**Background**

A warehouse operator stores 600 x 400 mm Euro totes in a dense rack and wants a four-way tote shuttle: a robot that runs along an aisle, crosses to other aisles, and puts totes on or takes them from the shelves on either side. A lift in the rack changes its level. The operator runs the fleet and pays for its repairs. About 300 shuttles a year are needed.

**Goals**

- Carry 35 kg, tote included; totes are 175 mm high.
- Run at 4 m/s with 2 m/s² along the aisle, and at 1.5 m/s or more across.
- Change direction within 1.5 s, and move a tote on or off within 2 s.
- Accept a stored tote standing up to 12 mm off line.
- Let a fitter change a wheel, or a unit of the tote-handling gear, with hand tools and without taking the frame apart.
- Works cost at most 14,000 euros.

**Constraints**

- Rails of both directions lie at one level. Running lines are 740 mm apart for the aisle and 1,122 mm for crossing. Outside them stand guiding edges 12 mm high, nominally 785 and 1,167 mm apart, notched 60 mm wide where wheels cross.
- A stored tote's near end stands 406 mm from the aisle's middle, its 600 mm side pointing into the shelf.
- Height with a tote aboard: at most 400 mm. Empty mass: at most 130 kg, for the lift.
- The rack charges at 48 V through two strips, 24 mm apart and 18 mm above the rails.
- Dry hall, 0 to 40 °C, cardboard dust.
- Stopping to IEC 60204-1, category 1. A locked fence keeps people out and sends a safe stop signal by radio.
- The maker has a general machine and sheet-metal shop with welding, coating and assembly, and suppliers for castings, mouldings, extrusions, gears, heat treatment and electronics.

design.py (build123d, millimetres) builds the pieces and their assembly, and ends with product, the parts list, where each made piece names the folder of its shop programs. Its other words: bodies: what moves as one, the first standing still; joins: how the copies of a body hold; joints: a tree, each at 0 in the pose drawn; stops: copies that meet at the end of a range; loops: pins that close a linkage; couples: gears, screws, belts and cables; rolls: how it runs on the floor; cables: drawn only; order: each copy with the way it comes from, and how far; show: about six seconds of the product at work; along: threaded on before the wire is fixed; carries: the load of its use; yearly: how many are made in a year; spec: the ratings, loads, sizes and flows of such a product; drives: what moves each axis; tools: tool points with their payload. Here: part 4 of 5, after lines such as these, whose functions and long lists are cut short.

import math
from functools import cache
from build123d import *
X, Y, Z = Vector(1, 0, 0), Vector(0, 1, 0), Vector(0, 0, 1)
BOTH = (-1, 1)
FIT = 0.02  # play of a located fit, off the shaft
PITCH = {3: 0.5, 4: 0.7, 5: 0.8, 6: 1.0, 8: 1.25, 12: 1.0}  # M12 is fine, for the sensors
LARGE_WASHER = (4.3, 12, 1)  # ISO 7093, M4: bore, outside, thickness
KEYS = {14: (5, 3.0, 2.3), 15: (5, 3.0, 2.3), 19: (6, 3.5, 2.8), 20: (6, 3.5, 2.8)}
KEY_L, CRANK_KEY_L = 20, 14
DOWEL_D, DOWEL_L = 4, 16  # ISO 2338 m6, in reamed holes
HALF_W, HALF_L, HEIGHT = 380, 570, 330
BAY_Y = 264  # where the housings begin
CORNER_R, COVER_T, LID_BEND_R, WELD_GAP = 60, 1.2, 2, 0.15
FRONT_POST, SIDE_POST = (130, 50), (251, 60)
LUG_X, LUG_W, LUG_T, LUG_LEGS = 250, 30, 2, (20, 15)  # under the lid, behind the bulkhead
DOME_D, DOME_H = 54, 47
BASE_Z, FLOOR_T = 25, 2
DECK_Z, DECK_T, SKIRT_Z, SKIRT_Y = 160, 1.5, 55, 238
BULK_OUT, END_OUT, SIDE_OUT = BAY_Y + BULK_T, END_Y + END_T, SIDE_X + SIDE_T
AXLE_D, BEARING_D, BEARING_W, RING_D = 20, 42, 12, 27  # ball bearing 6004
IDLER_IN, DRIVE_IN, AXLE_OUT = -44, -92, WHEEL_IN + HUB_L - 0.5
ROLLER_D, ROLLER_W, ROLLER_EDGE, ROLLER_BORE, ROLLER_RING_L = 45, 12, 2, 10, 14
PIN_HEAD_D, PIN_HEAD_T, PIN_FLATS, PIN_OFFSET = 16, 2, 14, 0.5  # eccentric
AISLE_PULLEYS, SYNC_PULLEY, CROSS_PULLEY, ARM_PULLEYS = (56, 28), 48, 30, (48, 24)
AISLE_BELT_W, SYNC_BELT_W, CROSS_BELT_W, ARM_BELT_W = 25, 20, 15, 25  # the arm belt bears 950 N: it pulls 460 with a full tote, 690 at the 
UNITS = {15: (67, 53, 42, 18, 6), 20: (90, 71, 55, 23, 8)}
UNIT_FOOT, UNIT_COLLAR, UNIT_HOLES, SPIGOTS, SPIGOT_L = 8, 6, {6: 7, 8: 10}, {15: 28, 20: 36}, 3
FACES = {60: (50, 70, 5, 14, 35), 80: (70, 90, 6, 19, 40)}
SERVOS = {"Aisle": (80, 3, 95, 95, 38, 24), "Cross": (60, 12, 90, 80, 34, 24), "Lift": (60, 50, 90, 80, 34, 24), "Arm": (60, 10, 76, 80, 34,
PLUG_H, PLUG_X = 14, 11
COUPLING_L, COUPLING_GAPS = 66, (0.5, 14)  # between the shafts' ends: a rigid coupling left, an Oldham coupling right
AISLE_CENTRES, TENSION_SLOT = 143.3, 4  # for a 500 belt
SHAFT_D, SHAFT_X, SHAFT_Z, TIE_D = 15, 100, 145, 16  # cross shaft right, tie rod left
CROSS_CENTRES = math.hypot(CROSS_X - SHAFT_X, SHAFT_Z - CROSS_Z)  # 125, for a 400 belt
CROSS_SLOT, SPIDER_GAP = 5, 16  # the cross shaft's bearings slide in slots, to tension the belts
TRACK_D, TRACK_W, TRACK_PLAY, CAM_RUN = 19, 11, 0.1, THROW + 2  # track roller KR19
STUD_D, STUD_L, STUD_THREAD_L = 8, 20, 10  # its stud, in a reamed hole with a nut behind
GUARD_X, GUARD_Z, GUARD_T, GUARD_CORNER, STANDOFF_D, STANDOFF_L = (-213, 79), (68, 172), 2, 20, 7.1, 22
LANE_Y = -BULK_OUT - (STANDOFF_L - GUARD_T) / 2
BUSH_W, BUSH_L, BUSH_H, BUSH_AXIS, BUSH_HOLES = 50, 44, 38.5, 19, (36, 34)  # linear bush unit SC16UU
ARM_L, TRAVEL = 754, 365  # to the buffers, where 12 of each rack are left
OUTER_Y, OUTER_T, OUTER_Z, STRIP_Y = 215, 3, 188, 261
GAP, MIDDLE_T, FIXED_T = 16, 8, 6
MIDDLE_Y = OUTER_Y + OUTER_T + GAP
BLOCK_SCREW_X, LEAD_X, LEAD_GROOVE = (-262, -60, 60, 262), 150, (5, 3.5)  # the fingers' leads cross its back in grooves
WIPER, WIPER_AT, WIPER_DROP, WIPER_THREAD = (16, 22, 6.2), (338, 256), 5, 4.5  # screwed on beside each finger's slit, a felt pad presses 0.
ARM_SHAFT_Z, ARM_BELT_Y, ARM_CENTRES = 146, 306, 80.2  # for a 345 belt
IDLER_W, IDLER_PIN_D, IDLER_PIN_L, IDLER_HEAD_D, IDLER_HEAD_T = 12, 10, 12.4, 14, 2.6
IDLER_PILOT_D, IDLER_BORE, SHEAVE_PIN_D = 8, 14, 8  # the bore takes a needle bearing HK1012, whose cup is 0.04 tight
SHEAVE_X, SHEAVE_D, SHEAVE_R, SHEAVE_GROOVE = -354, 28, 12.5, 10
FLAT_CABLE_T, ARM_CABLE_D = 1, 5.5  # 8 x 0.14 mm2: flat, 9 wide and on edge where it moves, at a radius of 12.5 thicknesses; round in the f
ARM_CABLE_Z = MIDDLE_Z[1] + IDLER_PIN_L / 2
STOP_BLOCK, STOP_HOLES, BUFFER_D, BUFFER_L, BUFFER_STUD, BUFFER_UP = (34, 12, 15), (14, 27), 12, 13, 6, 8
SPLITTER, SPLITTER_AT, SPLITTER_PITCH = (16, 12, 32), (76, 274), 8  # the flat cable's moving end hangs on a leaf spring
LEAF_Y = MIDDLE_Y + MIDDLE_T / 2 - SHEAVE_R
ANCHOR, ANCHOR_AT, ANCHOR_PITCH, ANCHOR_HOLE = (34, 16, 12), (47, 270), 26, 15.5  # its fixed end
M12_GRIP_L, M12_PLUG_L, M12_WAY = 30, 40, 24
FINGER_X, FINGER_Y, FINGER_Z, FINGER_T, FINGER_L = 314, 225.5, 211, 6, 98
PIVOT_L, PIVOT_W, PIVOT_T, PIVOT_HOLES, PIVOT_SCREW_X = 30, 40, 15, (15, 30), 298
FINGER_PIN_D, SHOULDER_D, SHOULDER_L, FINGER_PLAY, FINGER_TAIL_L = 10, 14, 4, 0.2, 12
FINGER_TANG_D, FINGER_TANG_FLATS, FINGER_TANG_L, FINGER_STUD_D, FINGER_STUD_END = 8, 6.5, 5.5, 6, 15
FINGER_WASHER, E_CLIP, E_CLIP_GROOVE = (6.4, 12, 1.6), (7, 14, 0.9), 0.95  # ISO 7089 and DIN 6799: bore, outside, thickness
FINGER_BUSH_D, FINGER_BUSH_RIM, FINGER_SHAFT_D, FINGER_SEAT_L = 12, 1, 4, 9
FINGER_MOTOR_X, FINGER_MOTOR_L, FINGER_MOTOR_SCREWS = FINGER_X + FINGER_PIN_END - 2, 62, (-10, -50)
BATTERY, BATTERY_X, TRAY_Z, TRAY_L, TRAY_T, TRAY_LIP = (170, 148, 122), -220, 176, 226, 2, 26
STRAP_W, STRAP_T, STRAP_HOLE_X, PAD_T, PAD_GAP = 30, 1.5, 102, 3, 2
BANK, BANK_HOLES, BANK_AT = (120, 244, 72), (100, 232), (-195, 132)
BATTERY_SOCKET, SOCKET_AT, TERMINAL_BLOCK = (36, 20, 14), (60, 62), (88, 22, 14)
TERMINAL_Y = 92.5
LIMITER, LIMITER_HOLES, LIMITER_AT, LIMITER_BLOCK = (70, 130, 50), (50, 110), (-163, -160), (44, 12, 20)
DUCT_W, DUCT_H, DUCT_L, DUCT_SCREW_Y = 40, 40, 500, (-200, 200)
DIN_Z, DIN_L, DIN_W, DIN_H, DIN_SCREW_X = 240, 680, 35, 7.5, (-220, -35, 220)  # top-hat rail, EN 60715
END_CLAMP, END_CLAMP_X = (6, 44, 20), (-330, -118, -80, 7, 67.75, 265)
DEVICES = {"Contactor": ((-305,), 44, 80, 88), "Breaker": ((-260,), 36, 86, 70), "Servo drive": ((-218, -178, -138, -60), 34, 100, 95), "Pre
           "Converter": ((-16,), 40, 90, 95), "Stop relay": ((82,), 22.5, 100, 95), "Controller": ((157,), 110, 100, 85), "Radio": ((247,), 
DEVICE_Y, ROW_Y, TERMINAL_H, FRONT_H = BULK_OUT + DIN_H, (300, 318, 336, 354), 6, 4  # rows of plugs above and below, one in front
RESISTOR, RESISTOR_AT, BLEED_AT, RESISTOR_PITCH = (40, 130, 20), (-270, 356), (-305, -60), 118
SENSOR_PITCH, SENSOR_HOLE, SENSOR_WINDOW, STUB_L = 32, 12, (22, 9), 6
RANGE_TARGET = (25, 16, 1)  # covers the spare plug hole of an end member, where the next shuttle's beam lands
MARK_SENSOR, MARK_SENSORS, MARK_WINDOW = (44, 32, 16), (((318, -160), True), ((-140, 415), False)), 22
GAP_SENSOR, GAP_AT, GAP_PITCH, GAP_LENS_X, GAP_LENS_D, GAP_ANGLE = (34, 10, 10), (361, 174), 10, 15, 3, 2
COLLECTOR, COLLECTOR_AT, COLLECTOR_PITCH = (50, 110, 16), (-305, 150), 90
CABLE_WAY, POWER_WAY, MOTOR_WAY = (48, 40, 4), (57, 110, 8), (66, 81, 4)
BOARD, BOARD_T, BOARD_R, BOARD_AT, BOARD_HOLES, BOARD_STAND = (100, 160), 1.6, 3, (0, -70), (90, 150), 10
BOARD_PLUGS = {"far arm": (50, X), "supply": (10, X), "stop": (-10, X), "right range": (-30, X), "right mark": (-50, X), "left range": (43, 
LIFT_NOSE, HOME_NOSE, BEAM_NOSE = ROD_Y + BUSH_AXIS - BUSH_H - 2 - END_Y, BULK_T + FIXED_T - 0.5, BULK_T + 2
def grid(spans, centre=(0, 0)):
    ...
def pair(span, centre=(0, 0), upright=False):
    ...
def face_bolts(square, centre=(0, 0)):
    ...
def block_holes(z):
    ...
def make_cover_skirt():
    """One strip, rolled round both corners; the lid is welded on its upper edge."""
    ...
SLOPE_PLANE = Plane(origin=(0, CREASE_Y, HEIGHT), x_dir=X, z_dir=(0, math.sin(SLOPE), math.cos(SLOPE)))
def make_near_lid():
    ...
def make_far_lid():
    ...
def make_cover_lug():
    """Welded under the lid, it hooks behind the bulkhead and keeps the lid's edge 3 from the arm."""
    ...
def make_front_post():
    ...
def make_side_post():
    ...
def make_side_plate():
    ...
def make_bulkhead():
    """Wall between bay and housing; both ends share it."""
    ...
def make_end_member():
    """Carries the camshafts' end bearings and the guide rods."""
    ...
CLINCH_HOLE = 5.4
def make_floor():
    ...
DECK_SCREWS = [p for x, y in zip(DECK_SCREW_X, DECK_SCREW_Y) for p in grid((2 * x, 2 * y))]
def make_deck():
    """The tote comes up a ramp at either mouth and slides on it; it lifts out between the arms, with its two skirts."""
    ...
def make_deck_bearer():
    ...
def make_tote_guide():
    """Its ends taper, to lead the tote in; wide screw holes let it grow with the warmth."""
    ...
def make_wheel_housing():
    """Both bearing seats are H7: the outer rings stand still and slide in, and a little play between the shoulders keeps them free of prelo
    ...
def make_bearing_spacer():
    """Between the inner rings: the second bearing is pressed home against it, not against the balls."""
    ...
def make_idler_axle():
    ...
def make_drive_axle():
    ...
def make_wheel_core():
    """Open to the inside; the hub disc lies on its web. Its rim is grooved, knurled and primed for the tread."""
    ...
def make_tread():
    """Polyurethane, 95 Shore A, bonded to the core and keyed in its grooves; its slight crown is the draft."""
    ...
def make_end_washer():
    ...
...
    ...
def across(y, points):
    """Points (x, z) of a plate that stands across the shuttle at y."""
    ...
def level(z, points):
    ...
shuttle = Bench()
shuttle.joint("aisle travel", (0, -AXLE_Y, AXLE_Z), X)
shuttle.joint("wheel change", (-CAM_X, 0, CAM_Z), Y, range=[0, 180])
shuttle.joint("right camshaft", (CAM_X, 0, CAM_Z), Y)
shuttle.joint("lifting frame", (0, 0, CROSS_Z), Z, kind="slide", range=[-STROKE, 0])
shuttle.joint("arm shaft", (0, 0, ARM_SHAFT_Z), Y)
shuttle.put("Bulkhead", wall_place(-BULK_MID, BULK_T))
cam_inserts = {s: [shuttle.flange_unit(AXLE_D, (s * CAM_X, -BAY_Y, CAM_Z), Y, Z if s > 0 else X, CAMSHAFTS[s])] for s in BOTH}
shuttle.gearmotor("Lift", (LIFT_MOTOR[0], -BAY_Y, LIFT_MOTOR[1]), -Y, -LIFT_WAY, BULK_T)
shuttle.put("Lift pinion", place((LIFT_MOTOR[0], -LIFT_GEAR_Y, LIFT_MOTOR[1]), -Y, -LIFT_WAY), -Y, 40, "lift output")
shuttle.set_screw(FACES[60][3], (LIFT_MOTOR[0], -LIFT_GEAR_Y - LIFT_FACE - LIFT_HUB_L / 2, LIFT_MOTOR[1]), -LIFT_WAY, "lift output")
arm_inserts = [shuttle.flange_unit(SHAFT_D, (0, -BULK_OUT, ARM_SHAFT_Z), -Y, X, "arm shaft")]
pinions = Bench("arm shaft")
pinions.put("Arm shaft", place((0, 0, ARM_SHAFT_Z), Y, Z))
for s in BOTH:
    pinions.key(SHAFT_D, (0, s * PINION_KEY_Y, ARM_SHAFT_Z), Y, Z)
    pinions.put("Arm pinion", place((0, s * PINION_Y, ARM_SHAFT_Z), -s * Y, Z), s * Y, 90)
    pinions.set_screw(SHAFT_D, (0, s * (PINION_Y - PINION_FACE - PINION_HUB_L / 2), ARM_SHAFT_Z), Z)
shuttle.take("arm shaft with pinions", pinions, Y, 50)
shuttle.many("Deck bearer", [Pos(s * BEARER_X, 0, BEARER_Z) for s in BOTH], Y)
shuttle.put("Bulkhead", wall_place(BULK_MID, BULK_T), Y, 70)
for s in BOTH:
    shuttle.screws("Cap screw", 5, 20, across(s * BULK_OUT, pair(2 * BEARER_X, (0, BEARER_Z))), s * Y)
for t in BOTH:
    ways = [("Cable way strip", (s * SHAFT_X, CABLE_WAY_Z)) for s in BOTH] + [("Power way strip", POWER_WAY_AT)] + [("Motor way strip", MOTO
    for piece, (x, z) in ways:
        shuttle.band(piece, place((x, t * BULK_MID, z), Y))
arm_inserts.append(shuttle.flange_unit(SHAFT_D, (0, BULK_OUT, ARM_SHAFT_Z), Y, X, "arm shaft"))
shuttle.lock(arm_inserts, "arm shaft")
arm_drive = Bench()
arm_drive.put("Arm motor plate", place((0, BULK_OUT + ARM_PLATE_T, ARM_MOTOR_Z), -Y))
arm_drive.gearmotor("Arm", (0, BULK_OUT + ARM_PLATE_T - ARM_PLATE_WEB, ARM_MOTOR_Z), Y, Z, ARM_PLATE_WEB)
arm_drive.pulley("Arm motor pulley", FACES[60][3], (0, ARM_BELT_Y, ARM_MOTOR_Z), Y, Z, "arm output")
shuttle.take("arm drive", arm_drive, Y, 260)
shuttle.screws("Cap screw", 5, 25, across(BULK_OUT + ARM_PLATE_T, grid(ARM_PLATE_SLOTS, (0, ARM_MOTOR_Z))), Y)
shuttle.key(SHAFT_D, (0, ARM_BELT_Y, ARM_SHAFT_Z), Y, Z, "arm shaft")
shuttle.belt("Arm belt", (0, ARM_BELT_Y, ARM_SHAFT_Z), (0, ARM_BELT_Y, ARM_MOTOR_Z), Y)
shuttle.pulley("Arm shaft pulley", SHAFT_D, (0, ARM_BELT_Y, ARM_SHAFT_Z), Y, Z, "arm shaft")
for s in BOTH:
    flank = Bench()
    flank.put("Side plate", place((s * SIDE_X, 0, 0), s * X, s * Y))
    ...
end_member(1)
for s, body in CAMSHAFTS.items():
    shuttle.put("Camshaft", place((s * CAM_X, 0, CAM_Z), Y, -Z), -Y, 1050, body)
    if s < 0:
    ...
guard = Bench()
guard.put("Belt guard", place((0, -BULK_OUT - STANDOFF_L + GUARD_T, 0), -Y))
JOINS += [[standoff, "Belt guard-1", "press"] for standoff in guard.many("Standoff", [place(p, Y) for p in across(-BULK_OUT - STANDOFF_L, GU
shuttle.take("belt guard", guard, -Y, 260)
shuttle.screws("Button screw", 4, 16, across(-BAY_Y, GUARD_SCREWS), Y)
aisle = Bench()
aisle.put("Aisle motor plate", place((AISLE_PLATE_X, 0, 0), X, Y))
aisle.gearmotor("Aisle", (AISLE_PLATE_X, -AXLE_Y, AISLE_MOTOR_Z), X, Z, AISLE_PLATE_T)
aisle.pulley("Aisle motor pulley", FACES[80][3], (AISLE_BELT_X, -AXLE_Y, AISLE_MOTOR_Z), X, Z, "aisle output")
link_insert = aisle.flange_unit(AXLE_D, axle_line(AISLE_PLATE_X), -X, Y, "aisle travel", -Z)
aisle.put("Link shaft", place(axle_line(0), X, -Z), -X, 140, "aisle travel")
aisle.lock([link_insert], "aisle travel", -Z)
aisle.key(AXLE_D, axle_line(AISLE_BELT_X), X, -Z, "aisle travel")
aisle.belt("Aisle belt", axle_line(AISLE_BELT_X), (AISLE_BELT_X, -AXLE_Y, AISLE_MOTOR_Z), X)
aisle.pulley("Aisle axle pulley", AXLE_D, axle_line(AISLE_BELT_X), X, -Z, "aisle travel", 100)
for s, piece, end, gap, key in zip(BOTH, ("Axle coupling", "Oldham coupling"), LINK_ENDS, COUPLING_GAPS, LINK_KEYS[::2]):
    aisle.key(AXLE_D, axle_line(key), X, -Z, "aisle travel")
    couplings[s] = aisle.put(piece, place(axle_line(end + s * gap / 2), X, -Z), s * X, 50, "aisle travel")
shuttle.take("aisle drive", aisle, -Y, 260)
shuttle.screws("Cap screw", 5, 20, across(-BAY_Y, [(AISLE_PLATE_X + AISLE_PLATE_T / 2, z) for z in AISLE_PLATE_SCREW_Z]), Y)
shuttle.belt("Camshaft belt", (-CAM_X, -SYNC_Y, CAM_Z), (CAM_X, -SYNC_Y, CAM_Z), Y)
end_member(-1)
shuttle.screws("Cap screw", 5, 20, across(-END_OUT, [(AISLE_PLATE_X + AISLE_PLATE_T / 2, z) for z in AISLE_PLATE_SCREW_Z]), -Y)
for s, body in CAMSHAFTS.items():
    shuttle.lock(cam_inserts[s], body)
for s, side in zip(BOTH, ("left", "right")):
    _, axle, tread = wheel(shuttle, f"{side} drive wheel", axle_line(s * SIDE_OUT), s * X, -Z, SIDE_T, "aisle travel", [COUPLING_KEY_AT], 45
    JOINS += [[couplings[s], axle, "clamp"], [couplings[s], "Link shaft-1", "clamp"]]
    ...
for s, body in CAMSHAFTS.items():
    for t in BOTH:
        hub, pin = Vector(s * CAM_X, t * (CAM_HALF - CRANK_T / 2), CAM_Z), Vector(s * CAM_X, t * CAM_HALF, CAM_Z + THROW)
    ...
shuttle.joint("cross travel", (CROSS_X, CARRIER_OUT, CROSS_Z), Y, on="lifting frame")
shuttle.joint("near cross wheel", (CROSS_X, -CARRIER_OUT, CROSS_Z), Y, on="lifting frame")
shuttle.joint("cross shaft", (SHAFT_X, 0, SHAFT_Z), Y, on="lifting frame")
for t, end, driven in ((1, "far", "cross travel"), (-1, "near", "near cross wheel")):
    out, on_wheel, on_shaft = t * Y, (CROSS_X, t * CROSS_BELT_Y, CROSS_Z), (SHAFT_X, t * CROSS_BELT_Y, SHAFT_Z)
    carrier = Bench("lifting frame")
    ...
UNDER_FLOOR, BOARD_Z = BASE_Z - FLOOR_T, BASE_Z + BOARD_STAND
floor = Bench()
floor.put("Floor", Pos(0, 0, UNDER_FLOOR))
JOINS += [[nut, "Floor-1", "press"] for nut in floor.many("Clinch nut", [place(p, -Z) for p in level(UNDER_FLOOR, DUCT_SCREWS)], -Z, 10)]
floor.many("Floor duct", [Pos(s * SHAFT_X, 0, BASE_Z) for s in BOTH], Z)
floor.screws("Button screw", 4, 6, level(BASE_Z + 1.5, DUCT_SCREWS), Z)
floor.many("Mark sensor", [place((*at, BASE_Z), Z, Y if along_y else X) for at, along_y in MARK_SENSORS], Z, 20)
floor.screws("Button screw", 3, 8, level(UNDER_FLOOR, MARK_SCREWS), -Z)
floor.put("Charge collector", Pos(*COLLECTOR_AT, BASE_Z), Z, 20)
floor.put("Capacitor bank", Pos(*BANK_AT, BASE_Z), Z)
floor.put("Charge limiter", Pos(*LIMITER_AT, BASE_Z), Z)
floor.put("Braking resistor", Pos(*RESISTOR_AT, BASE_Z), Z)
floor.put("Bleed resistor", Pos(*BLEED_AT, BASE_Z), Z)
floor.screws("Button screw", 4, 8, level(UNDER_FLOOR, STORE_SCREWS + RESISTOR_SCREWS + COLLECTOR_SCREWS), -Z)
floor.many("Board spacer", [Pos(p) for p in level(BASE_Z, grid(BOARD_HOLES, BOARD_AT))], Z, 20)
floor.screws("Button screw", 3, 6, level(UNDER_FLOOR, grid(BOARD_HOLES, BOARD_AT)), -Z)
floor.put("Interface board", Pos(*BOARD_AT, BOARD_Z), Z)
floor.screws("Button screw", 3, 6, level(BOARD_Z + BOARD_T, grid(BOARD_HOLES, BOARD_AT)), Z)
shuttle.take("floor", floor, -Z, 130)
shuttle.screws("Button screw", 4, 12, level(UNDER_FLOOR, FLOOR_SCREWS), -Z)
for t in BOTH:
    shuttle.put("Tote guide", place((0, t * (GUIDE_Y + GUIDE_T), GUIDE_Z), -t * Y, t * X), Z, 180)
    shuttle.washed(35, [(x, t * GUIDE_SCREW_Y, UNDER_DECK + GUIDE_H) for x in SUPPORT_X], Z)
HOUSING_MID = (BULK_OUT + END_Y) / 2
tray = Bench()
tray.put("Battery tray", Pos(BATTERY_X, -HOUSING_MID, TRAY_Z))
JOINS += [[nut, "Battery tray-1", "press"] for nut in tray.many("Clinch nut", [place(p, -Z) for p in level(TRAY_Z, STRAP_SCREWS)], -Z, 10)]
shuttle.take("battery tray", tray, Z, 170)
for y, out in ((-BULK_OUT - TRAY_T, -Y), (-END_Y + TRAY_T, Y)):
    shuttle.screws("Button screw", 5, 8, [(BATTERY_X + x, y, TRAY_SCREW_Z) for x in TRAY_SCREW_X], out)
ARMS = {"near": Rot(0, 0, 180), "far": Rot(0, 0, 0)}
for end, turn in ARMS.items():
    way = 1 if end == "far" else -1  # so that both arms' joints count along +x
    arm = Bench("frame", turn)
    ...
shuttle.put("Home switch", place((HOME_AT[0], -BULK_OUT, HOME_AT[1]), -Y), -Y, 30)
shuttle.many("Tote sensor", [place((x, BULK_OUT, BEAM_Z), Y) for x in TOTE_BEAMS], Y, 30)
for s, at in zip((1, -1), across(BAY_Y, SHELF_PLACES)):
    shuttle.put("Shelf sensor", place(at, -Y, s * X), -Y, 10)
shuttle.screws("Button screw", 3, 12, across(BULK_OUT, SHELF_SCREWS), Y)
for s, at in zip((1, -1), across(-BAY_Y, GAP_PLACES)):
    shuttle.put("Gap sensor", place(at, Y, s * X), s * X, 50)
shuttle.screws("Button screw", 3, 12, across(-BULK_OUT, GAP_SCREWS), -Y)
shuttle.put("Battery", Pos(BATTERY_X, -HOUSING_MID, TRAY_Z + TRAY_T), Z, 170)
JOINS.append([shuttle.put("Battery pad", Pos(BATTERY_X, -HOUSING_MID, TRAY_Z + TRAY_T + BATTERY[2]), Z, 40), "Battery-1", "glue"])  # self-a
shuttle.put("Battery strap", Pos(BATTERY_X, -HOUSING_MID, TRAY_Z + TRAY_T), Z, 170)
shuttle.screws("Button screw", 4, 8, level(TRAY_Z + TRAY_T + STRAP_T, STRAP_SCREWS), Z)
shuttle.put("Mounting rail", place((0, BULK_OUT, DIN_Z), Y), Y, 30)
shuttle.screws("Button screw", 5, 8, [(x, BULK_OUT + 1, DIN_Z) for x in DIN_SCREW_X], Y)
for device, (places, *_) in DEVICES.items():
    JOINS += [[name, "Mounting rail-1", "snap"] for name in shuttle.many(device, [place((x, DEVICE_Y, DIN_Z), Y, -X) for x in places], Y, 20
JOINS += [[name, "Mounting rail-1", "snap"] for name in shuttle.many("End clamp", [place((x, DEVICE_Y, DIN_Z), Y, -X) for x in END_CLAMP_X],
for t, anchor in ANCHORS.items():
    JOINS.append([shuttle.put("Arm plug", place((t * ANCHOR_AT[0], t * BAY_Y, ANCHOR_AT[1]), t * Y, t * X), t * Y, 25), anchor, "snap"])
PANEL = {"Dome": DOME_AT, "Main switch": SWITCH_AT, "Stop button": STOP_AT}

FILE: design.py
for end, turn in ARMS.items():
    cover = Bench("frame", turn)
    skirt = cover.put("Cover skirt", Pos())
    lid = cover.put(f"{end.title()} lid", Pos(), Z, 100)
    JOINS.append([lid, skirt, "weld"])  # TIG all round, ground flush
    JOINS += [[lug, lid, "weld"] for lug in cover.many("Cover lug", [Pos(s * LUG_X, BULK_OUT, HEIGHT - COVER_T) for s in BOTH], -Z, 30)]
    if end == "far":
        for device, at in PANEL.items():
            cover.put(device, SLOPE_PLANE.location * Pos(*at), SLOPE_PLANE.z_dir, 50)
        cover.many("Panel nut", [SLOPE_PLANE.location * Pos(*at, -COVER_T - 5) for at in PANEL.values()], -SLOPE_PLANE.z_dir, 40)
    shuttle.take(f"{end} cover", cover, Z, 310)
    t = 1 if end == "far" else -1
    shuttle.screws("Button screw", 4, 8, across(t * HALF_L, pair(2 * FRONT_POST[0], (0, FRONT_POST[1]))), t * Y)
    for s in BOTH:
        shuttle.screws("Button screw", 4, 8, [(s * HALF_W, t * SIDE_POST[0], SIDE_POST[1])], s * X)

# The deck goes in last, and comes out first for the motors, capacitor bank and board under it
shuttle.put("Deck", Pos(), Z, 290)
shuttle.screws("Button screw", 4, 12, level(DECK_Z, DECK_SCREWS), Z)

shuttle.joint("tote", (0, 0, DECK_Z), X, kind="slide", range=[-2 * TRAVEL, 2 * TRAVEL], loose=True)
shuttle.put("Tote", Pos(0, 0, DECK_Z), Z, 200, "tote")


# Harness
# Cores that share a sleeve are one cable, the 48 V bus is pairs of single cores, and the ties that hold them to ducts and plates are left off

CABLES, BEND_DIAMETERS = [], 3.2
POWER, RETURN, MOTOR, FEEDBACK, SIGNAL = "red rubber", "black rubber", "orange rubber", "green rubber", "grey rubber"
CORE_6, CORE_4, AISLE_CABLE_D, MOTOR_CABLE_D = 5, 4.4, 11, 9  # single cores of 6 and 4 mm2; 4 x 2.5 and 4 x 1.5 mm2 with a brake pair


def to(**coordinates):
    """The next corner of a cable: the last one, with these coordinates changed."""
    return lambda p: Vector(*(coordinates.get(axis, value) for axis, value in zip("xyz", p)))


def run(d, *corners, body="frame"):
    """A length of cable that is tied to one body: straight legs, joined by bends."""
    path = []
    for corner in corners:
        path.append(corner(path[-1]) if callable(corner) else Vector(corner))
    ways = [(b - a).normalized() for a, b in zip(path, path[1:])]
    points = [(path[0], ways[0])]
    for corner, before, after in zip(path[1:], ways, ways[1:]):
        setback = BEND_DIAMETERS * d * math.tan(math.radians(before.get_angle(after)) / 2)
        points += [(corner - before * setback, before), (corner + after * setback, after)]
    return [[body, xyz(p), xyz(way)] for p, way in [*points, (path[-1], ways[-1])]]


def lay(d, finish, *runs):
    """Between two runs the cable hangs free."""
    CABLES.append({"d": d, "finish": finish, "through": [point for length in runs for point in length]})


def cable(d, finish, *corners):
    lay(d, finish, run(d, *corners))


def twin(d, *corners):
    """A red and a black core, side by side."""
    points = [(Vector(p), Vector(way)) for _, p, way in run(1.2 * d, *corners)]
    aside, cores = points[0][1].cross(points[2][1]).normalized() * d / 2, {POWER: [], RETURN: []}
    for (_, before), (point, way) in zip(points[:1] + points, points):
        aside -= (before + way) * aside.dot(way) / (1 + before.dot(way))
        for s, core in zip(BOTH, cores.values()):
            core.append(["frame", xyz(point + s * aside), xyz(way)])
    for finish, core in cores.items():
        lay(d, finish, core)


def terminal(device, row, up=-1, k=0, aside=0):
    places, _, height, _ = DEVICES[device]
    return Vector(places[k] + aside, ROW_Y[row], DIN_Z + up * (height / 2 + TERMINAL_H))


def front(device, z):
    (x,), _, _, depth = DEVICES[device]
    return Vector(x, DEVICE_Y + depth + FRONT_H, z)


def rise_to(end):
    """Along the floor to the plug's row, across, and up."""
    return to(y=end.Y), to(x=end.X), end


def slant_to(end, z=110):
    """Along the floor to the plug's row, and up at a slant."""
    return to(y=end.Y), to(x=end.X, z=z), end


def bridge(d, finish, start, end, z):
    cable(d, finish, start, to(z=z), to(x=end.X), end)


def bus_bridge(start, end, z):
    twin(CORE_4, start, to(z=z), to(x=end.X), end)


def motor_plug(name, side):
    """The rear of the power plug (-1) or the encoder plug (1)."""
    return (PLACES[f"{name} stator"][0] * Pos(side * PLUG_X, (SERVOS[name][0] + PLUG_H) / 2, servo_ends(name)[2 + side] + 2)).position


def board_plug(name):
    along, way = BOARD_PLUGS[name]
    return Vector(*BOARD_AT, PLUG_Z) + (Vector(way.X * (BOARD[0] / 2 - 2), along) if way.X else Vector(along, way.Y * (BOARD[1] / 2 - 2)))


def panel_stem(device, further=0):
    return (SLOPE_PLANE.location * Pos(*PANEL[device], -PANEL_STEM - further)).position


def tail(piece, k=0):
    return (PLACES[piece][k] * Pos(0, 0, BARREL_TAIL)).position


def stub(piece, k):
    """The plug behind a sensor's wall, or on top of a mark sensor."""
    return (PLACES[piece][k] * Pos(0, 0, MARK_SENSOR[2] + STUB_L if piece == "Mark sensor" else -STUB_L)).position


PLUG_Z, OVER_DUCTS, LOW_BRIDGE, HIGH_BRIDGE = BOARD_Z + BOARD_T + 3, 75, 316, 322
DRIVE_OF = {"Aisle": 0, "Lift": 1, "Arm": 2, "Cross": 3}
drive_plug = lambda name, row, up=-1, aside=0: terminal("Servo drive", row, up, DRIVE_OF[name], aside)

# 48 V: battery through the charge limiter, and collector, to the capacitor bank; then breaker, contactor and drives
BANK_Z, LIMITER_Z, BANK_LANE, LOOP_LANE = BASE_Z + BANK[2] + TERMINAL_BLOCK[2] / 2, BASE_Z + LIMITER[2] / 2, -165, -178
limiter_face = lambda s, x: Vector(x, LIMITER_AT[1] + s * (LIMITER[1] / 2 + LIMITER_BLOCK[1]), LIMITER_Z)
block_y = lambda s: BANK_AT[1] + s * TERMINAL_Y
block_face = lambda s, x: Vector(x, block_y(s) + s * TERMINAL_BLOCK[1] / 2, BANK_Z)
socket = Vector(BATTERY_X + SOCKET_AT[0] + BATTERY_SOCKET[0] / 2, -HOUSING_MID + SOCKET_AT[1], TRAY_Z + TRAY_T + BATTERY[2] + BATTERY_SOCKET[2] / 2)
twin(CORE_6, socket - Y * 3, to(x=-85), to(z=260), to(y=LANE_Y, z=210), to(z=165), to(x=BANK_LANE), to(z=LIMITER_Z), limiter_face(-1, BANK_LANE))
twin(CORE_6, limiter_face(1, BANK_LANE), to(y=-3), to(z=BANK_Z), block_face(-1, BANK_LANE))
twin(CORE_4, (*COLLECTOR_AT, BASE_Z + COLLECTOR[2]), to(z=60), to(y=block_y(-1)), to(x=-262, z=BANK_Z), to(x=BANK_AT[0] - TERMINAL_BLOCK[0] / 2))
twin(CORE_6, block_face(1, BANK_LANE - 15), to(y=284), to(x=-225), to(x=terminal("Breaker", 1).X, y=ROW_Y[1], z=140), terminal("Breaker", 1))
bus_bridge(terminal("Breaker", 0, 1), terminal("Contactor", 0, 1), LOW_BRIDGE)
bus_bridge(terminal("Contactor", 1, 1), drive_plug("Aisle", 1, 1), LOW_BRIDGE)
for k, (one, other) in enumerate(zip(DRIVE_OF, list(DRIVE_OF)[1:])):
    bus_bridge(drive_plug(one, k % 2, 1), drive_plug(other, k % 2, 1), LOW_BRIDGE)
    bridge(4, SIGNAL, drive_plug(one, 3 - k % 2, 1), drive_plug(other, 3 - k % 2, 1, -4), 310)
bridge(6, POWER, terminal("Breaker", 2, 1), terminal("Converter", 2, 1), HIGH_BRIDGE)
cable(5, POWER, (RESISTOR_AT[0] + RESISTOR[0] / 2, ROW_Y[3], BASE_Z + RESISTOR[2] / 2), to(x=drive_plug("Aisle", 3).X), drive_plug("Aisle", 3))
# The precharge relay lies across the contactor, and switches its coil
cable(6, POWER, front("Contactor", 262), to(y=400), to(x=front("Precharge relay", 0).X), front("Precharge relay", 262))
# The main switch's loop goes on to the relays in bank, limiter and battery; the bank's relay, dropped, lays it on the bleed resistor
cable(3, SIGNAL, terminal("Converter", 2), to(z=163), to(y=384), to(x=-157), to(z=BANK_Z), block_face(1, -157))
cable(3, SIGNAL, limiter_face(1, LOOP_LANE), to(y=5), to(z=BANK_Z), block_face(-1, LOOP_LANE))
cable(3, SIGNAL, limiter_face(-1, LOOP_LANE), to(y=LANE_Y), to(z=172), to(x=-92), to(z=210), to(y=socket.Y + 6, z=260), to(z=socket.Z), socket + Y * 6)
cable(5, POWER, (BLEED_AT[0] + RESISTOR[0] / 2, -2, BASE_Z + 8), to(x=-225), to(z=BANK_Z), block_face(-1, -225))

# Motors with their brakes, through the left duct
cable(AISLE_CABLE_D, MOTOR, motor_plug("Aisle", -1), to(x=-64), to(y=-335), to(x=-72, y=LANE_Y, z=205), to(z=95), to(x=-112, z=41), *rise_to(drive_plug("Aisle", 0)))
cable(MOTOR_CABLE_D, MOTOR, motor_plug("Lift", -1), to(y=-67), to(x=-195), to(x=-160, z=OVER_DUCTS), to(x=-112), to(y=20, z=57), *rise_to(drive_plug("Lift", 0)))
cable(MOTOR_CABLE_D, MOTOR, motor_plug("Arm", -1), to(y=22), to(x=-50), to(x=-88, z=OVER_DUCTS), to(y=150, z=57), *slant_to(drive_plug("Arm", 1)))
lay(MOTOR_CABLE_D, MOTOR, run(MOTOR_CABLE_D, motor_plug("Cross", -1), to(y=150), body="lifting frame"),
    run(MOTOR_CABLE_D, (150, 0, OVER_DUCTS), to(x=-97), to(y=110, z=43), *slant_to(drive_plug("Cross", 1))))

# Encoders, through the right duct
cable(4, FEEDBACK, motor_plug("Aisle", 1), to(x=-104), to(y=-337), to(z=195), to(x=47), to(y=LANE_Y), to(z=88), to(x=85, z=46), *rise_to(drive_plug("Aisle", 2)))
cable(4, FEEDBACK, motor_plug("Lift", 1), to(y=-20), to(x=-200), to(x=-175, z=OVER_DUCTS), to(x=92), to(y=30, z=52), *rise_to(drive_plug("Lift", 2)))
cable(4, FEEDBACK, motor_plug("Arm", 1), to(y=38), to(z=OVER_DUCTS), to(x=100), to(y=150, z=58), *rise_to(drive_plug("Arm", 2)))
lay(4, FEEDBACK, run(4, motor_plug("Cross", 1), to(y=158), body="lifting frame"),
    run(4, (145, 88, OVER_DUCTS), to(x=110), to(y=150, z=64), *rise_to(drive_plug("Cross", 2))))

# 24 V, bus, stop circuit and radio
bridge(4, SIGNAL, terminal("Converter", 0, 1), terminal("Stop relay", 0, 1), LOW_BRIDGE)
bridge(4, SIGNAL, terminal("Converter", 1, 1), terminal("Controller", 1, 1), LOW_BRIDGE)
bridge(4, SIGNAL, terminal("Stop relay", 2, 1), terminal("Controller", 2, 1), LOW_BRIDGE)
bridge(4, SIGNAL, drive_plug("Cross", 3, 1, 6), terminal("Controller", 3, 1), LOW_BRIDGE)
bridge(5, SIGNAL, terminal("Controller", 0, 1), terminal("Radio", 0, 1), LOW_BRIDGE)
bridge(4, SIGNAL, terminal("Controller", 2, 1, aside=30), terminal("Radio", 2, 1), LOW_BRIDGE)
bridge(5, SIGNAL, terminal("Stop relay", 0, 1, aside=7), terminal("Radio", 0, 1, aside=9), HIGH_BRIDGE)
bridge(4, SIGNAL, terminal("Stop relay", 3), drive_plug("Cross", 3), 168)
cable(4, SIGNAL, front("Stop relay", 212), to(y=394), to(x=front("Precharge relay", 0).X), front("Precharge relay", 212))
cable(4, SIGNAL, terminal("Stop relay", 0, aside=-6), to(z=32), to(x=104), to(y=262, z=38), to(y=-40), to(y=board_plug("stop").Y, z=PLUG_Z), board_plug("stop"))
cable(5, SIGNAL, terminal("Controller", 0, aside=-15), to(z=PLUG_Z), to(x=98), to(y=board_plug("supply").Y), board_plug("supply"))

# The cover's leads hang in loops, long enough to lift it clear and pull their keyed plugs
LOOP_Y, LOOP_Z = (430, 402), 60

for device, end, corners in (("Stop button", "Stop relay", [panel_stem("Stop button", 14), to(y=470, z=228), to(x=140, y=LOOP_Y[0])]),
                             ("Main switch", "Converter", [panel_stem("Main switch", 44)]), ("Dome", "Radio", [panel_stem("Dome", 27)])):
    plug = front(end, {"Stop relay": 232, "Converter": 250, "Radio": 270}[end])
    cable(4, SIGNAL, panel_stem(device), *corners, to(z=LOOP_Z), to(y=LOOP_Y[1]), to(z=plug.Z), to(x=plug.X), plug)

# Sensors of the far housing, to the controller
inputs = [terminal("Controller", 3, aside=aside) for aside in range(-20, 31, 10)]
into = lambda end: (to(x=end.X), to(y=end.Y), end)
cable(3, SIGNAL, stub("Range sensor", 2), to(y=415), *into(inputs[0]))
cable(3, SIGNAL, stub("Mark sensor", 1), to(z=58), to(y=385), *into(inputs[1]))
cable(3, SIGNAL, tail("Lift switch", 1), to(y=392), to(x=60, z=162), *into(inputs[2]))
cable(3, SIGNAL, tail("Lift switch", 0), to(y=392), to(x=-15), to(x=40, z=165), *into(inputs[3]))
cable(3, SIGNAL, (PLACES["Odometer"][0] * Pos(0, 0, IDLER_IN - 10)).position, *into(inputs[4]))
cable(3, SIGNAL, tail("Tote sensor", 0), to(y=376), *into(inputs[5]))
cable(3, SIGNAL, tail("Tote sensor", 1), to(y=368), *into(terminal("Controller", 2, aside=-30)))
cable(3, SIGNAL, tail("Tote sensor", 2), *rise_to(terminal("Controller", 1, aside=30)))
cable(3, SIGNAL, stub("Shelf sensor", 0), *rise_to(terminal("Controller", 2, aside=30)))
cable(3, SIGNAL, stub("Shelf sensor", 1), to(y=380), *into(terminal("Controller", 3, aside=40)))

# The gap sensors' leads go along the near bulkhead and through the right duct, to the controller
for s, drop, x, z, aside in ((1, 325, 116, 54, -20), (-1, -190, 112, 47, -10)):
    cable(3, SIGNAL, (s * (GAP_AT[0] - GAP_SENSOR[0] / 2), GAP_SENSOR[2] / 2 - BAY_Y, GAP_AT[1]), to(x=drop), to(z=150), to(y=-246, z=110), to(z=OVER_DUCTS),
          to(x=x), to(y=-225), to(y=-180, z=z), *rise_to(terminal("Controller", 1, aside=aside)))

# The other sensors, to the interface board
cable(3, SIGNAL, stub("Range sensor", 3), to(y=-425), to(y=-400, z=PLUG_Z), to(y=-330), to(x=board_plug("near range").X, y=-290), board_plug("near range"))
cable(3, SIGNAL, stub("Range sensor", 0), to(x=-318), to(y=-60), to(y=board_plug("left range").Y, z=OVER_DUCTS + 6), to(x=-72), to(z=PLUG_Z), board_plug("left range"))
cable(3, SIGNAL, stub("Range sensor", 1), to(x=318), to(z=PLUG_Z), to(y=board_plug("right range").Y), board_plug("right range"))
cable(3, SIGNAL, stub("Mark sensor", 0), to(z=60), to(x=290), to(x=260, z=PLUG_Z), to(x=200, y=board_plug("right mark").Y), board_plug("right mark"))
cable(3, SIGNAL, tail("Home switch"), to(y=-306), to(z=228), to(x=40, y=LANE_Y, z=200), to(z=110), to(x=board_plug("home").X, z=75), to(z=PLUG_Z), board_plug("home"))

# Arms: a round cable, plugged into the anchor, then the flat one round the sheave on the middle plate, so that it keeps its length through the whole stroke
SHEAVE_Y, LEAD_Y, LEAD_Z = MIDDLE_Y + MIDDLE_T / 2, OUTER_Y + OUTER_T + 1.7, 294
for end, t, middle, approach in (("far", 1, "arms", [to(x=92), to(y=326), to(x=54), to(z=200), to(x=ANCHOR_AT[0], z=ANCHOR_AT[1])]),
                                 ("near", -1, "near middle stage", [to(y=LANE_Y), to(z=70), to(x=-42, z=110), to(z=195), to(x=-ANCHOR_AT[0], y=-324, z=235), to(z=ANCHOR_AT[1])])):
    at = lambda x, y, z=ARM_CABLE_Z: Vector(t * x, t * y, z)
    outer, strand, start, tip = f"{end} outer stage", SHEAVE_Y + SHEAVE_R, ANCHOR_AT[0] - ANCHOR[0] / 2, SPLITTER_AT[0] - SPLITTER[2]
    turn = [[middle, xyz(at(SHEAVE_X - SHEAVE_R * sin, SHEAVE_Y + SHEAVE_R * cos)), xyz(at(-cos, -sin, 0))] for sin, cos in ((0, 1), (1, 0), (0, -1))]
    cable(ARM_CABLE_D, "black rubber", board_plug(f"{end} arm"), *approach, at(ANCHOR_AT[0], BAY_Y + M12_PLUG_L, ANCHOR_AT[1]))
    lay(FLAT_CABLE_T, "light grey rubber", run(FLAT_CABLE_T, at(start, strand), at(start - 4, strand)), turn, run(FLAT_CABLE_T, at(tip - 4, LEAF_Y), at(tip, LEAF_Y), body=outer))
    for s in BOTH:
        start = at(SPLITTER_AT[0] - SPLITTER[2] / 2 + s * 8, LEAD_Y + 1.5, SPLITTER_AT[1] + SPLITTER[0] / 2)
        lay(3, "black rubber", run(3, start, to(y=t * LEAD_Y, z=LEAD_Z), to(x=t * s * LEAD_X), to(z=FINGER_Z), to(x=t * s * (FINGER_MOTOR_X - FINGER_MOTOR_L)), body=outer))


def copies(piece, shape):
    return [where * shape for where in PLACES[piece]]


if __name__ == "__main__":
    assembly = Compound(children=[
        *copies("Bulkhead", make_bulkhead()),  # Bulkhead
        *copies("Bearing unit 20", make_unit_housing(AXLE_D)),  # Bearing unit 20
        *copies("Bearing insert 20", make_unit_insert(AXLE_D)),  # Bearing insert 20
        *copies("Lift gearbox", make_gearbox("Lift")),  # Lift gearbox
        *copies("Lift stator", make_stator("Lift")),  # Lift stator
        *copies("Lift encoder", make_encoder("Lift")),  # Lift encoder
        *copies("Lift brake", make_brake("Lift")),  # Lift brake
        *copies("Lift output", make_output("Lift")),  # Lift output
        *copies("Lift rotor", make_rotor("Lift")),  # Lift rotor
        *copies("Lift pinion", make_lift_pinion()),  # Lift pinion
        *copies("Bearing unit 15", make_unit_housing(SHAFT_D)),  # Bearing unit 15
        *copies("Bearing insert 15", make_unit_insert(SHAFT_D)),  # Bearing insert 15
        *copies("Arm shaft", make_arm_shaft()),  # Arm shaft
        *copies("Key 5x20", make_key(SHAFT_D, KEY_L)),  # Key 5x20
        *copies("Arm pinion", make_arm_pinion()),  # Arm pinion
        *copies("Deck bearer", make_deck_bearer()),  # Deck bearer
        *copies("Cable way strip", make_edge_strip(*CABLE_WAY)),  # Cable way strip
        *copies("Power way strip", make_edge_strip(*POWER_WAY)),  # Power way strip
        *copies("Motor way strip", make_edge_strip(*MOTOR_WAY)),  # Motor way strip
        *copies("Arm motor plate", make_arm_motor_plate()),  # Arm motor plate
        *copies("Arm gearbox", make_gearbox("Arm")),  # Arm gearbox
        *copies("Arm stator", make_stator("Arm")),  # Arm stator
        *copies("Arm encoder", make_encoder("Arm")),  # Arm encoder
        *copies("Arm brake", make_brake("Arm")),  # Arm brake
        *copies("Arm output", make_output("Arm")),  # Arm output
        *copies("Arm rotor", make_rotor("Arm")),  # Arm rotor
        *copies("Arm motor pulley", make_pulley(ARM_PULLEYS[1], ARM_BELT_W, FACES[60][3])),  # Arm motor pulley
        *copies("Arm shaft pulley", make_pulley(ARM_PULLEYS[0], ARM_BELT_W, SHAFT_D, flanged=False)),  # Arm shaft pulley
        *copies("Arm belt", make_belt(ARM_PULLEYS, ARM_CENTRES, ARM_BELT_W)),  # Arm belt
        *copies("Side plate", make_side_plate()),  # Side plate
        *copies("Side post", make_side_post()),  # Side post
        *copies("Roller bracket", make_roller_bracket()),  # Roller bracket
        *copies("Roller ring", make_ring(ROLLER_BORE, PIN_HEAD_D, ROLLER_RING_L)),  # Roller ring
        *copies("Guide roller", make_roller_tyre()),  # Guide roller
        *copies("Roller pin", make_roller_pin()),  # Roller pin
        *copies("End member", make_end_member()),  # End member
        *copies("Range target", make_case(RANGE_TARGET)),  # Range target
        *copies("Rod holder", make_rod_holder()),  # Rod holder
        *copies("Dowel pin", make_dowel()),  # Dowel pin
        *copies("Front post", make_front_post()),  # Front post
        *copies("Lift switch", make_barrel_sensor(LIFT_NOSE)),  # Lift switch
        *copies("Camshaft", make_camshaft()),  # Camshaft
        *copies("Key 6x20", make_key(AXLE_D, KEY_L)),  # Key 6x20
        *copies("Lift gear", make_lift_gear()),  # Lift gear
        *copies("Camshaft pulley", make_pulley(SYNC_PULLEY, SYNC_BELT_W, AXLE_D)),  # Camshaft pulley
        *copies("Belt guard", make_belt_guard()),  # Belt guard
        *copies("Standoff", make_ring(4, STANDOFF_D, STANDOFF_L)),  # Standoff
        *copies("Aisle motor plate", make_aisle_motor_plate()),  # Aisle motor plate
        *copies("Aisle gearbox", make_gearbox("Aisle")),  # Aisle gearbox
        *copies("Aisle stator", make_stator("Aisle")),  # Aisle stator
        *copies("Aisle encoder", make_encoder("Aisle")),  # Aisle encoder
        *copies("Aisle brake", make_brake("Aisle")),  # Aisle brake
        *copies("Aisle output", make_output("Aisle")),  # Aisle output
        *copies("Aisle rotor", make_rotor("Aisle")),  # Aisle rotor
        *copies("Aisle motor pulley", make_pulley(AISLE_PULLEYS[1], AISLE_BELT_W, FACES[80][3])),  # Aisle motor pulley
        *copies("Link shaft", make_link_shaft()),  # Link shaft
        *copies("Aisle axle pulley", make_pulley(AISLE_PULLEYS[0], AISLE_BELT_W, AXLE_D, flanged=False)),  # Aisle axle pulley
        *copies("Aisle belt", make_belt(AISLE_PULLEYS, AISLE_CENTRES, AISLE_BELT_W)),  # Aisle belt
        *copies("Axle coupling", make_coupling(42, (AXLE_D, AXLE_D), COUPLING_GAPS[0])),  # Axle coupling
        *copies("Oldham coupling", make_coupling(45, (AXLE_D, AXLE_D), COUPLING_GAPS[1])),  # Oldham coupling
        *copies("Camshaft belt", make_camshaft_belt()),  # Camshaft belt
        *copies("Wheel housing", make_wheel_housing()),  # Wheel housing
        *copies("Bearing outer ring", make_ring(RING_D, BEARING_D, BEARING_W)),  # Bearing outer ring
        *copies("Bearing inner ring", make_ring(AXLE_D, RING_D, BEARING_W)),  # Bearing inner ring
        *copies("Bearing spacer", make_bearing_spacer()),  # Bearing spacer
        *copies("Drive axle", make_drive_axle()),  # Drive axle
        *copies("Circlip", make_circlip()),  # Circlip
        *copies("Wheel core", make_wheel_core()),  # Wheel core
        *copies("Tread", make_tread()),  # Tread
        *copies("End washer", make_end_washer()),  # End washer
        *copies("Hub disc", make_hub_disc()),  # Hub disc
        *copies("Idler axle", make_idler_axle()),  # Idler axle
        *copies("Odometer magnet", make_odometer_magnet()),  # Odometer magnet
        *copies("Odometer", make_odometer()),  # Odometer
        *copies("Key 6x14", make_key(AXLE_D, CRANK_KEY_L)),  # Key 6x14
        *copies("Crank", make_crank()),  # Crank
        *copies("Track roller stud", make_stack((STUD_D, -STUD_L, 0), (13, 0, 1), (11, 1, TRACK_W + 1))),  # Track roller stud
        *copies("Track roller", make_ring(11, TRACK_D, TRACK_W, 1)),  # Track roller
        *copies("Stud nut", make_nut(13, 6.8, STUD_D)),  # Stud nut
        *copies("Unit nut", make_nut(10, 5.2, 6)),  # Unit nut
        *copies("Carrier", make_carrier()),  # Carrier
        *copies("Linear bush", make_linear_bush()),  # Linear bush
        *copies("Cam plate", make_cam_plate()),  # Cam plate
        *copies("Cross wheel pulley", make_pulley(CROSS_PULLEY, CROSS_BELT_W, AXLE_D, flanged=False)),  # Cross wheel pulley
        *copies("Cross shaft", make_cross_shaft()),  # Cross shaft
        *copies("Cross shaft pulley", make_pulley(CROSS_PULLEY, CROSS_BELT_W, SHAFT_D)),  # Cross shaft pulley
        *copies("Cross belt", make_belt((CROSS_PULLEY, CROSS_PULLEY), CROSS_CENTRES, CROSS_BELT_W)),  # Cross belt
        *copies("Motor cradle", make_motor_cradle()),  # Motor cradle
        *copies("Cross gearbox", make_gearbox("Cross")),  # Cross gearbox
        *copies("Cross stator", make_stator("Cross")),  # Cross stator
        *copies("Cross encoder", make_encoder("Cross")),  # Cross encoder
        *copies("Cross brake", make_brake("Cross")),  # Cross brake
        *copies("Cross output", make_output("Cross")),  # Cross output
        *copies("Cross rotor", make_rotor("Cross")),  # Cross rotor
        *copies("Motor coupling", make_coupling(40, (FACES[60][3], AXLE_D), SPIDER_GAP)),  # Motor coupling
        *copies("Tie rod", make_tie_rod()),  # Tie rod
        *copies("Guide rod", make_guide_rod()),  # Guide rod
        *copies("Floor", make_floor()),  # Floor
        *copies("Clinch nut", make_stack((CLINCH_HOLE, -0.9, 0), (7.9, 0, 2), hole=4)),  # Clinch nut
        *copies("Floor duct", make_cable_duct(DUCT_L, DUCT_W, DUCT_H, DUCT_SCREW_Y)),  # Floor duct
        *copies("Range sensor", make_range_sensor()),  # Range sensor
        *copies("Mark sensor", make_mark_sensor()),  # Mark sensor
        *copies("Charge collector", make_collector()),  # Charge collector
        *copies("Capacitor bank", make_capacitor_bank()),  # Capacitor bank
        *copies("Charge limiter", make_charge_limiter()),  # Charge limiter
        *copies("Braking resistor", make_resistor()),  # Braking resistor
        *copies("Bleed resistor", make_resistor()),  # Bleed resistor
        *copies("Board spacer", make_ring(3, 6, BOARD_STAND)),  # Board spacer
        *copies("Interface board", make_interface_board()),  # Interface board
        *copies("Tote guide", make_tote_guide()),  # Tote guide
        *copies("Large washer", make_ring(*LARGE_WASHER)),  # Large washer
        *copies("Battery tray", make_battery_tray()),  # Battery tray
        *copies("Middle plate", make_middle_plate()),  # Middle plate
        *copies("Stop block", make_stop_block()),  # Stop block
        *copies("Arm rail", make_arm_rail()),  # Arm rail
        *copies("Slide block", make_slide_block()),  # Slide block
        *copies("Rack", make_rack()),  # Rack
        *copies("Rack spacer", make_rack_spacer()),  # Rack spacer
        *copies("Idler gear", make_idler_gear()),  # Idler gear
        *copies("Needle bearing", make_ring(IDLER_PIN_D + FIT, IDLER_BORE + 2 * FIT, IDLER_W)),  # Needle bearing
        *copies("Idler pin", make_idler_pin()),  # Idler pin
        *copies("Sheave", make_sheave()),  # Sheave
        *copies("Sheave pin", make_sheave_pin()),  # Sheave pin
        *copies("Fixed plate", make_fixed_plate()),  # Fixed plate
        *copies("Buffer", make_stack((4, -BUFFER_STUD, 0), (BUFFER_D, 0, BUFFER_L))),  # Buffer
        *copies("Outer plate", make_outer_plate()),  # Outer plate
        *copies("Top rack", make_top_rack()),  # Top rack
        *copies("Rack shim", make_rack_shim()),  # Rack shim
        *copies("Rail wiper", make_rail_wiper()),  # Rail wiper
        *copies("Cable splitter", make_case(SPLITTER, pair(SPLITTER_PITCH), 3)),  # Cable splitter
        *copies("Cable spring", make_cable_spring()),  # Cable spring
        *copies("Cable anchor", make_cable_anchor()),  # Cable anchor
        *copies("Pivot block", make_pivot_block()),  # Pivot block
        *copies("Finger bush", make_stack((FINGER_BUSH_D + 2, -FINGER_BUSH_RIM, 0), (FINGER_BUSH_D + 0.03, 0, PIVOT_L), hole=FINGER_PIN_D)),  # Finger bush
        *copies("Finger pin", make_finger_pin()),  # Finger pin
        *copies("Finger", make_finger()),  # Finger
        *copies("E-clip", make_e_clip()),  # E-clip
        *copies("Finger washer", make_ring(*FINGER_WASHER)),  # Finger washer
        *copies("Finger nut", make_nut(10, 5.2, FINGER_STUD_D)),  # Finger nut
        *copies("Finger motor", make_finger_motor()),  # Finger motor
        *copies("Finger motor shaft", make_finger_shaft()),  # Finger motor shaft
        *copies("Arm plug", make_arm_plug()),  # Arm plug
        *copies("Home switch", make_barrel_sensor(HOME_NOSE)),  # Home switch
        *copies("Tote sensor", make_barrel_sensor(BEAM_NOSE)),  # Tote sensor
        *copies("Shelf sensor", make_shelf_sensor()),  # Shelf sensor
        *copies("Gap sensor", make_gap_sensor()),  # Gap sensor
        *copies("Battery", make_battery()),  # Battery
        *copies("Battery pad", make_case((BATTERY[0] - 20, STRAP_W, PAD_T))),  # Battery pad
        *copies("Battery strap", make_battery_strap()),  # Battery strap
        *copies("Mounting rail", make_din_rail()),  # Mounting rail
        *copies("Contactor", make_device("Contactor")),  # Contactor
        *copies("Precharge relay", make_device("Precharge relay")),  # Precharge relay
        *copies("Breaker", make_device("Breaker")),  # Breaker
        *copies("Servo drive", make_device("Servo drive")),  # Servo drive
        *copies("Converter", make_device("Converter")),  # Converter
        *copies("Stop relay", make_device("Stop relay")),  # Stop relay
        *copies("Controller", make_device("Controller")),  # Controller
        *copies("Radio", make_device("Radio")),  # Radio
        *copies("End clamp", make_rail_case(*END_CLAMP)),  # End clamp
        *copies("Cover skirt", make_cover_skirt()),  # Cover skirt
        *copies("Near lid", make_near_lid()),  # Near lid
        *copies("Far lid", make_far_lid()),  # Far lid
        *copies("Cover lug", make_cover_lug()),  # Cover lug
        *copies("Dome", make_panel_device(DOME_D, DOME_H, DOME_D / 2 - 0.5)),  # Dome
        *copies("Main switch", make_panel_device(30, 32, 6)),  # Main switch
        *copies("Stop button", make_panel_device(32, 22, 4, neck=20)),  # Stop button
        *copies("Panel nut", make_nut(27, 5, 22)),  # Panel nut

        *copies("Deck", make_deck()),  # Deck
        *copies("Tote", make_tote()),  # Tote
        *copies("Button screw M3x4", make_screw("Button screw", 3, 4)),  # Button screw M3x4
        *copies("Button screw M3x6", make_screw("Button screw", 3, 6)),  # Button screw M3x6
        *copies("Button screw M3x8", make_screw("Button screw", 3, 8)),  # Button screw M3x8
        *copies("Button screw M3x12", make_screw("Button screw", 3, 12)),  # Button screw M3x12
        *copies("Button screw M3x16", make_screw("Button screw", 3, 16)),  # Button screw M3x16
        *copies("Button screw M4x6", make_screw("Button screw", 4, 6)),  # Button screw M4x6
        *copies("Button screw M4x8", make_screw("Button screw", 4, 8)),  # Button screw M4x8
        *copies("Button screw M4x10", make_screw("Button screw", 4, 10)),  # Button screw M4x10
        *copies("Button screw M4x12", make_screw("Button screw", 4, 12)),  # Button screw M4x12
        *copies("Button screw M4x16", make_screw("Button screw", 4, 16)),  # Button screw M4x16
        *copies("Button screw M4x35", make_screw("Button screw", 4, 35)),  # Button screw M4x35
        *copies("Button screw M5x8", make_screw("Button screw", 5, 8)),  # Button screw M5x8
        *copies("Button screw M5x16", make_screw("Button screw", 5, 16)),  # Button screw M5x16
        *copies("Button screw M6x20", make_screw("Button screw", 6, 20)),  # Button screw M6x20
        *copies("Cap screw M3x12", make_screw("Cap screw", 3, 12)),  # Cap screw M3x12
        *copies("Cap screw M4x16", make_screw("Cap screw", 4, 16)),  # Cap screw M4x16
        *copies("Cap screw M4x20", make_screw("Cap screw", 4, 20)),  # Cap screw M4x20
        *copies("Cap screw M5x14", make_screw("Cap screw", 5, 14)),  # Cap screw M5x14
        *copies("Cap screw M5x16", make_screw("Cap screw", 5, 16)),  # Cap screw M5x16
        *copies("Cap screw M5x20", make_screw("Cap screw", 5, 20)),  # Cap screw M5x20
        *copies("Cap screw M5x25", make_screw("Cap screw", 5, 25)),  # Cap screw M5x25
        *copies("Cap screw M5x30", make_screw("Cap screw", 5, 30)),  # Cap screw M5x30
        *copies("Cap screw M6x16", make_screw("Cap screw", 6, 16)),  # Cap screw M6x16
        *copies("Cap screw M6x20", make_screw("Cap screw", 6, 20)),  # Cap screw M6x20
        *copies("Cap screw M6x22", make_screw("Cap screw", 6, 22)),  # Cap screw M6x22
        *copies("Cap screw M6x25", make_screw("Cap screw", 6, 25)),  # Cap screw M6x25
        *copies("Cap screw M8x16", make_screw("Cap screw", 8, 16)),  # Cap screw M8x16
        *copies("Cap screw M8x25", make_screw("Cap screw", 8, 25)),  # Cap screw M8x25
        *copies("Flat screw M3x10", make_screw("Flat screw", 3, 10)),  # Flat screw M3x10
        *copies("Flat screw M4x20", make_screw("Flat screw", 4, 20)),  # Flat screw M4x20
        *copies("Flat screw M5x16", make_screw("Flat screw", 5, 16)),  # Flat screw M5x16
        *copies("Flat screw M8x20", make_screw("Flat screw", 8, 20)),  # Flat screw M8x20
        *copies("Set screw M3x4", make_screw("Set screw", 3, 4)),  # Set screw M3x4
        *copies("Set screw M4x4", make_screw("Set screw", 4, 4)),  # Set screw M4x4
        *copies("Set screw M4x5", make_screw("Set screw", 4, 5)),  # Set screw M4x5
        *copies("Set screw M5x6", make_screw("Set screw", 5, 6)),  # Set screw M5x6
        *copies("Set screw M6x6", make_screw("Set screw", 6, 6)),  # Set screw M6x6
    ])


def made(name, material, finish, **more):
    return {name: {"folder": name.lower().replace(" ", "_"), "material": material, "finish": finish, **more}}


def bought(name, what, finish=None, grams=None, **more):
    return {name: {"bought": what, **({"finish": finish} if finish else {}), **({"grams": grams} if grams else {}), **more}}


def threads(size, points, way, depth, male=False, pitch=None):
    return [{"male": male, "d": size, "pitch": pitch or PITCH[size], "from": xyz(Vector(*p)), "to": xyz(Vector(*p) + way * depth)} for p in points]


def servo_parts(name, what, grams):
    square = SERVOS[name][0]
    finishes = {"gearbox": "aluminium", "output": "steel", "stator": "black paint", "rotor": "steel", "encoder": "dark grey plastic", "brake": "dark grey paint"}
    parts = {}
    for (part, finish), mass in zip(finishes.items(), grams):
        parts |= bought(f"{name} {part}", what, finish, mass)
    parts[f"{name} gearbox"]["threads"] = threads(FACES[square][2], face_bolts(square), -Z, 12)
    return parts


def pulley_part(name, teeth, belt, shaft, grams, flanged=True):
    r = pulley_radius(teeth)
    return bought(name, f"timing pulley HTD 5M, {teeth} teeth for a {belt} belt, {'with' if flanged else 'without'} flanges, bore {shaft} H7 with keyway", "aluminium", grams, material="aluminium 6061-T6",
                  threads=threads(4, [(r, 0, 0)], -X, r - shaft / 2 - KEYS[shaft][2]))


def belt_part(name, length, width):
    return bought(name, f"toothed belt HTD {length}-5M-{width}, high-power type", "black rubber", round(length * width * 0.004), material="rubber CR")


def barrel_part(name, what, nose):
    return bought(name, what, "nickel", 35, threads=threads(12, [(0, 0, 0)], -Z, nose, male=True))


PLATE, SHEET, SHAFT, STEEL = "aluminium 6061-T6", "aluminium 5052-H32", "steel C45", "alloy steel 42CrMo4"
WHITE, ANODISED, BLACKENED = "#f2f2f0 paint", "aluminium", "blackened steel"
MADE = [
    made("Cover skirt", "steel DC01", WHITE), made("Near lid", "steel DC01", WHITE), made("Far lid", "steel DC01", WHITE), made("Cover lug", "steel DC01", WHITE),
    *(made(name, PLATE, ANODISED) for name in ("Front post", "Side post", "Side plate", "Bulkhead", "End member", "Deck bearer", "Wheel housing", "Wheel core", "Hub disc", "Roller bracket",
                                                "Tie rod", "Aisle motor plate", "Carrier", "Rod holder", "Arm motor plate", "Fixed plate", "Middle plate", "Pivot block", "Stop block", "Motor cradle", "Rack spacer")),
    made("Floor", SHEET, ANODISED), made("Battery tray", SHEET, ANODISED), made("Battery strap", SHEET, ANODISED), made("Belt guard", SHEET, ANODISED), made("Outer plate", SHEET, "stainless steel"),
    made("Deck", "stainless steel 304", "stainless steel"), made("Rack shim", "stainless steel 304", "stainless steel"),
    made("Tote guide", "acetal (POM)", "black plastic"), made("Sheave", "acetal (POM)", "white plastic"), made("Tread", "TPU", "#d8cc1c plastic"),
    *(made(name, SHAFT, "steel") for name in ("Link shaft", "Cross shaft", "Arm shaft", "Camshaft")), made("Guide rod", "hardened shaft steel", "steel"),
    *(made(name, STEEL, BLACKENED) for name in ("Idler axle", "Drive axle", "Crank", "Cam plate", "Lift gear", "Lift pinion", "Arm pinion", "Rack", "Top rack", "Finger")),
    made("Finger pin", STEEL, BLACKENED, threads=threads(FINGER_STUD_D, [(0, 0, FINGER_STUD_END)], -Z, FINGER_STUD_END - FINGER_TANG_L - 1.5 * PITCH[FINGER_STUD_D], male=True)),
    *(made(name, "stainless steel 303", "stainless steel") for name in ("End washer", "Roller pin", "Sheave pin")),
    made("Idler pin", "case-hardening steel 16MnCr5", "steel"), made("Bearing spacer", "free-cutting steel 11SMnPb30", BLACKENED), made("Cable spring", "stainless spring steel 301", "stainless steel"),
    made("Idler gear", "case-hardening steel 16MnCr5", "steel"), made("Interface board", "FR4", "green"),
]
ROLLER, TRACK_ROLLER = "guide roller 10 x 45 x 12, polyurethane on a sealed ball bearing", "track roller KR19, sealed needle bearing"
FINGER_MOTOR, ODOMETER = "flat DC gear motor 24 V 4 W, 0.5 N m, 50 rpm, with an absolute angle sensor (PWM) on its output shaft", "magnetic encoder read head 24 V, 1024 pulses, in a clamp cap"
RAIL = "plain slide 15, cut to length: hard-anodised rail, and a block profile with continuous polymer liners"
BOUGHT = [
    # Every screw and nut has a locking patch, DIN 267-28. The wheels are keyed, and each hub disc lies over its wheel's end screw.
    *(bought(name, f"{STANDARDS[kind]} M{size}x{length}", "stainless steel" if kind == "Button screw" or (kind, size) == ("Flat screw", 3) else None) for name, (kind, size, length) in SCREWS.items()),
    bought("Bearing outer ring", "BEARING 6004"), bought("Bearing inner ring", "BEARING 6004"), bought("Clinch nut", "CLINCH M4"), bought("Stud nut", "ISO4032 M8"),
    bought("Unit nut", "ISO4032 M6"), bought("Dowel pin", f"ISO2338 {DOWEL_D}x{DOWEL_L}"), bought("Standoff", f"STANDOFF M4x{STANDOFF_L}"),
    bought("Finger nut", f"ISO4032 M{FINGER_STUD_D}"), bought("Finger washer", f"ISO7089 M{FINGER_STUD_D}"), bought("E-clip", f"DIN6799 {E_CLIP[0]}"),
    bought("Needle bearing", "drawn-cup needle bearing HK1012, 10 x 14 x 12, sealed and greased for life", "steel", 5),
    bought("Large washer", "large washer ISO 7093, 4.3 x 12 x 1", "stainless steel", material="stainless steel 304"),
    *(bought(f"{way} way strip", f"edge protector for 8 mm plate, with a steel clamping core, cut to {2 * (width + height)}", "black rubber", round((width + height) / 6), material="rubber EPDM")
      for way, (width, height, _) in (("Cable", CABLE_WAY), ("Power", POWER_WAY), ("Motor", MOTOR_WAY))),
    bought("Circlip", "circlip DIN 471 20 x 1.2", BLACKENED, 1.3, material="spring steel"),
    *(bought(f"Key {w}x{length}", f"parallel key DIN 6885 A {w} x {w} x {length}", "steel", material="steel C45") for w, length in ((5, KEY_L), (6, KEY_L), (6, CRANK_KEY_L))),
    bought("Roller ring", ROLLER, "steel", 15), bought("Guide roller", ROLLER, "#1f3fc8 plastic", 40),
    bought("Track roller stud", TRACK_ROLLER, "steel", 16, threads=threads(STUD_D, [(0, 0, STUD_THREAD_L - STUD_L)], -Z, STUD_THREAD_L, male=True)), bought("Track roller", TRACK_ROLLER, "steel", 14),
    *(part for d, grams in ((15, 55), (20, 110)) for what in [f"two-bolt flange bearing unit {d} mm, sealed, with centring spigot {SPIGOTS[d]} h6"]
      for part in (bought(f"Bearing unit {d}", what, "zinc", grams), bought(f"Bearing insert {d}", what, "steel", grams / 2,
                                                                                threads=threads(4, [(d / 2 + 4, 0, UNITS[d][3] - UNIT_COLLAR / 2)], -X, 4)))),
    bought("Linear bush", "linear ball bush unit SC16UU", "aluminium", 190, threads=threads(5, [(x, -BUSH_AXIS, z) for x, z in grid(BUSH_HOLES)], Y, 13)),
    bought("Arm rail", RAIL, "dark grey anodised aluminium", 240), bought("Slide block", RAIL, "aluminium", 440, threads=threads(3, level(GAP, block_holes(0)), -Z, 5.5)),
    bought("Rail wiper", "felt wiper for a size 15 rail, on a steel back with an M4 thread", "light grey plastic", 5, material="felt", threads=threads(4, [(0, 0, 0)], Z, WIPER_THREAD)),
    bought("Finger bush", "flanged plain bush 10 x 12 x 30", "bronze", material="sintered bronze"),
    bought("Buffer", "polyurethane buffer 12 x 13 with M4 stud", "black rubber", 4, threads=threads(4, [(0, 0, 0)], -Z, BUFFER_STUD, male=True)),
    bought("Axle coupling", "rigid clamp coupling 20/20 with keyway", "aluminium", 190),
    bought("Oldham coupling", "Oldham coupling 20/20 with clamp hubs and keyways, 30 N m rated, for 1 mm of offset", "aluminium", 200),
    bought("Motor coupling", "jaw coupling size 19, 14/20 with clamp hubs and keyways, spider 64 Shore D, 26 N m rated, 52 peak", "aluminium", 160),
    pulley_part("Aisle axle pulley", AISLE_PULLEYS[0], AISLE_BELT_W, AXLE_D, 410, flanged=False), pulley_part("Aisle motor pulley", AISLE_PULLEYS[1], AISLE_BELT_W, FACES[80][3], 95),
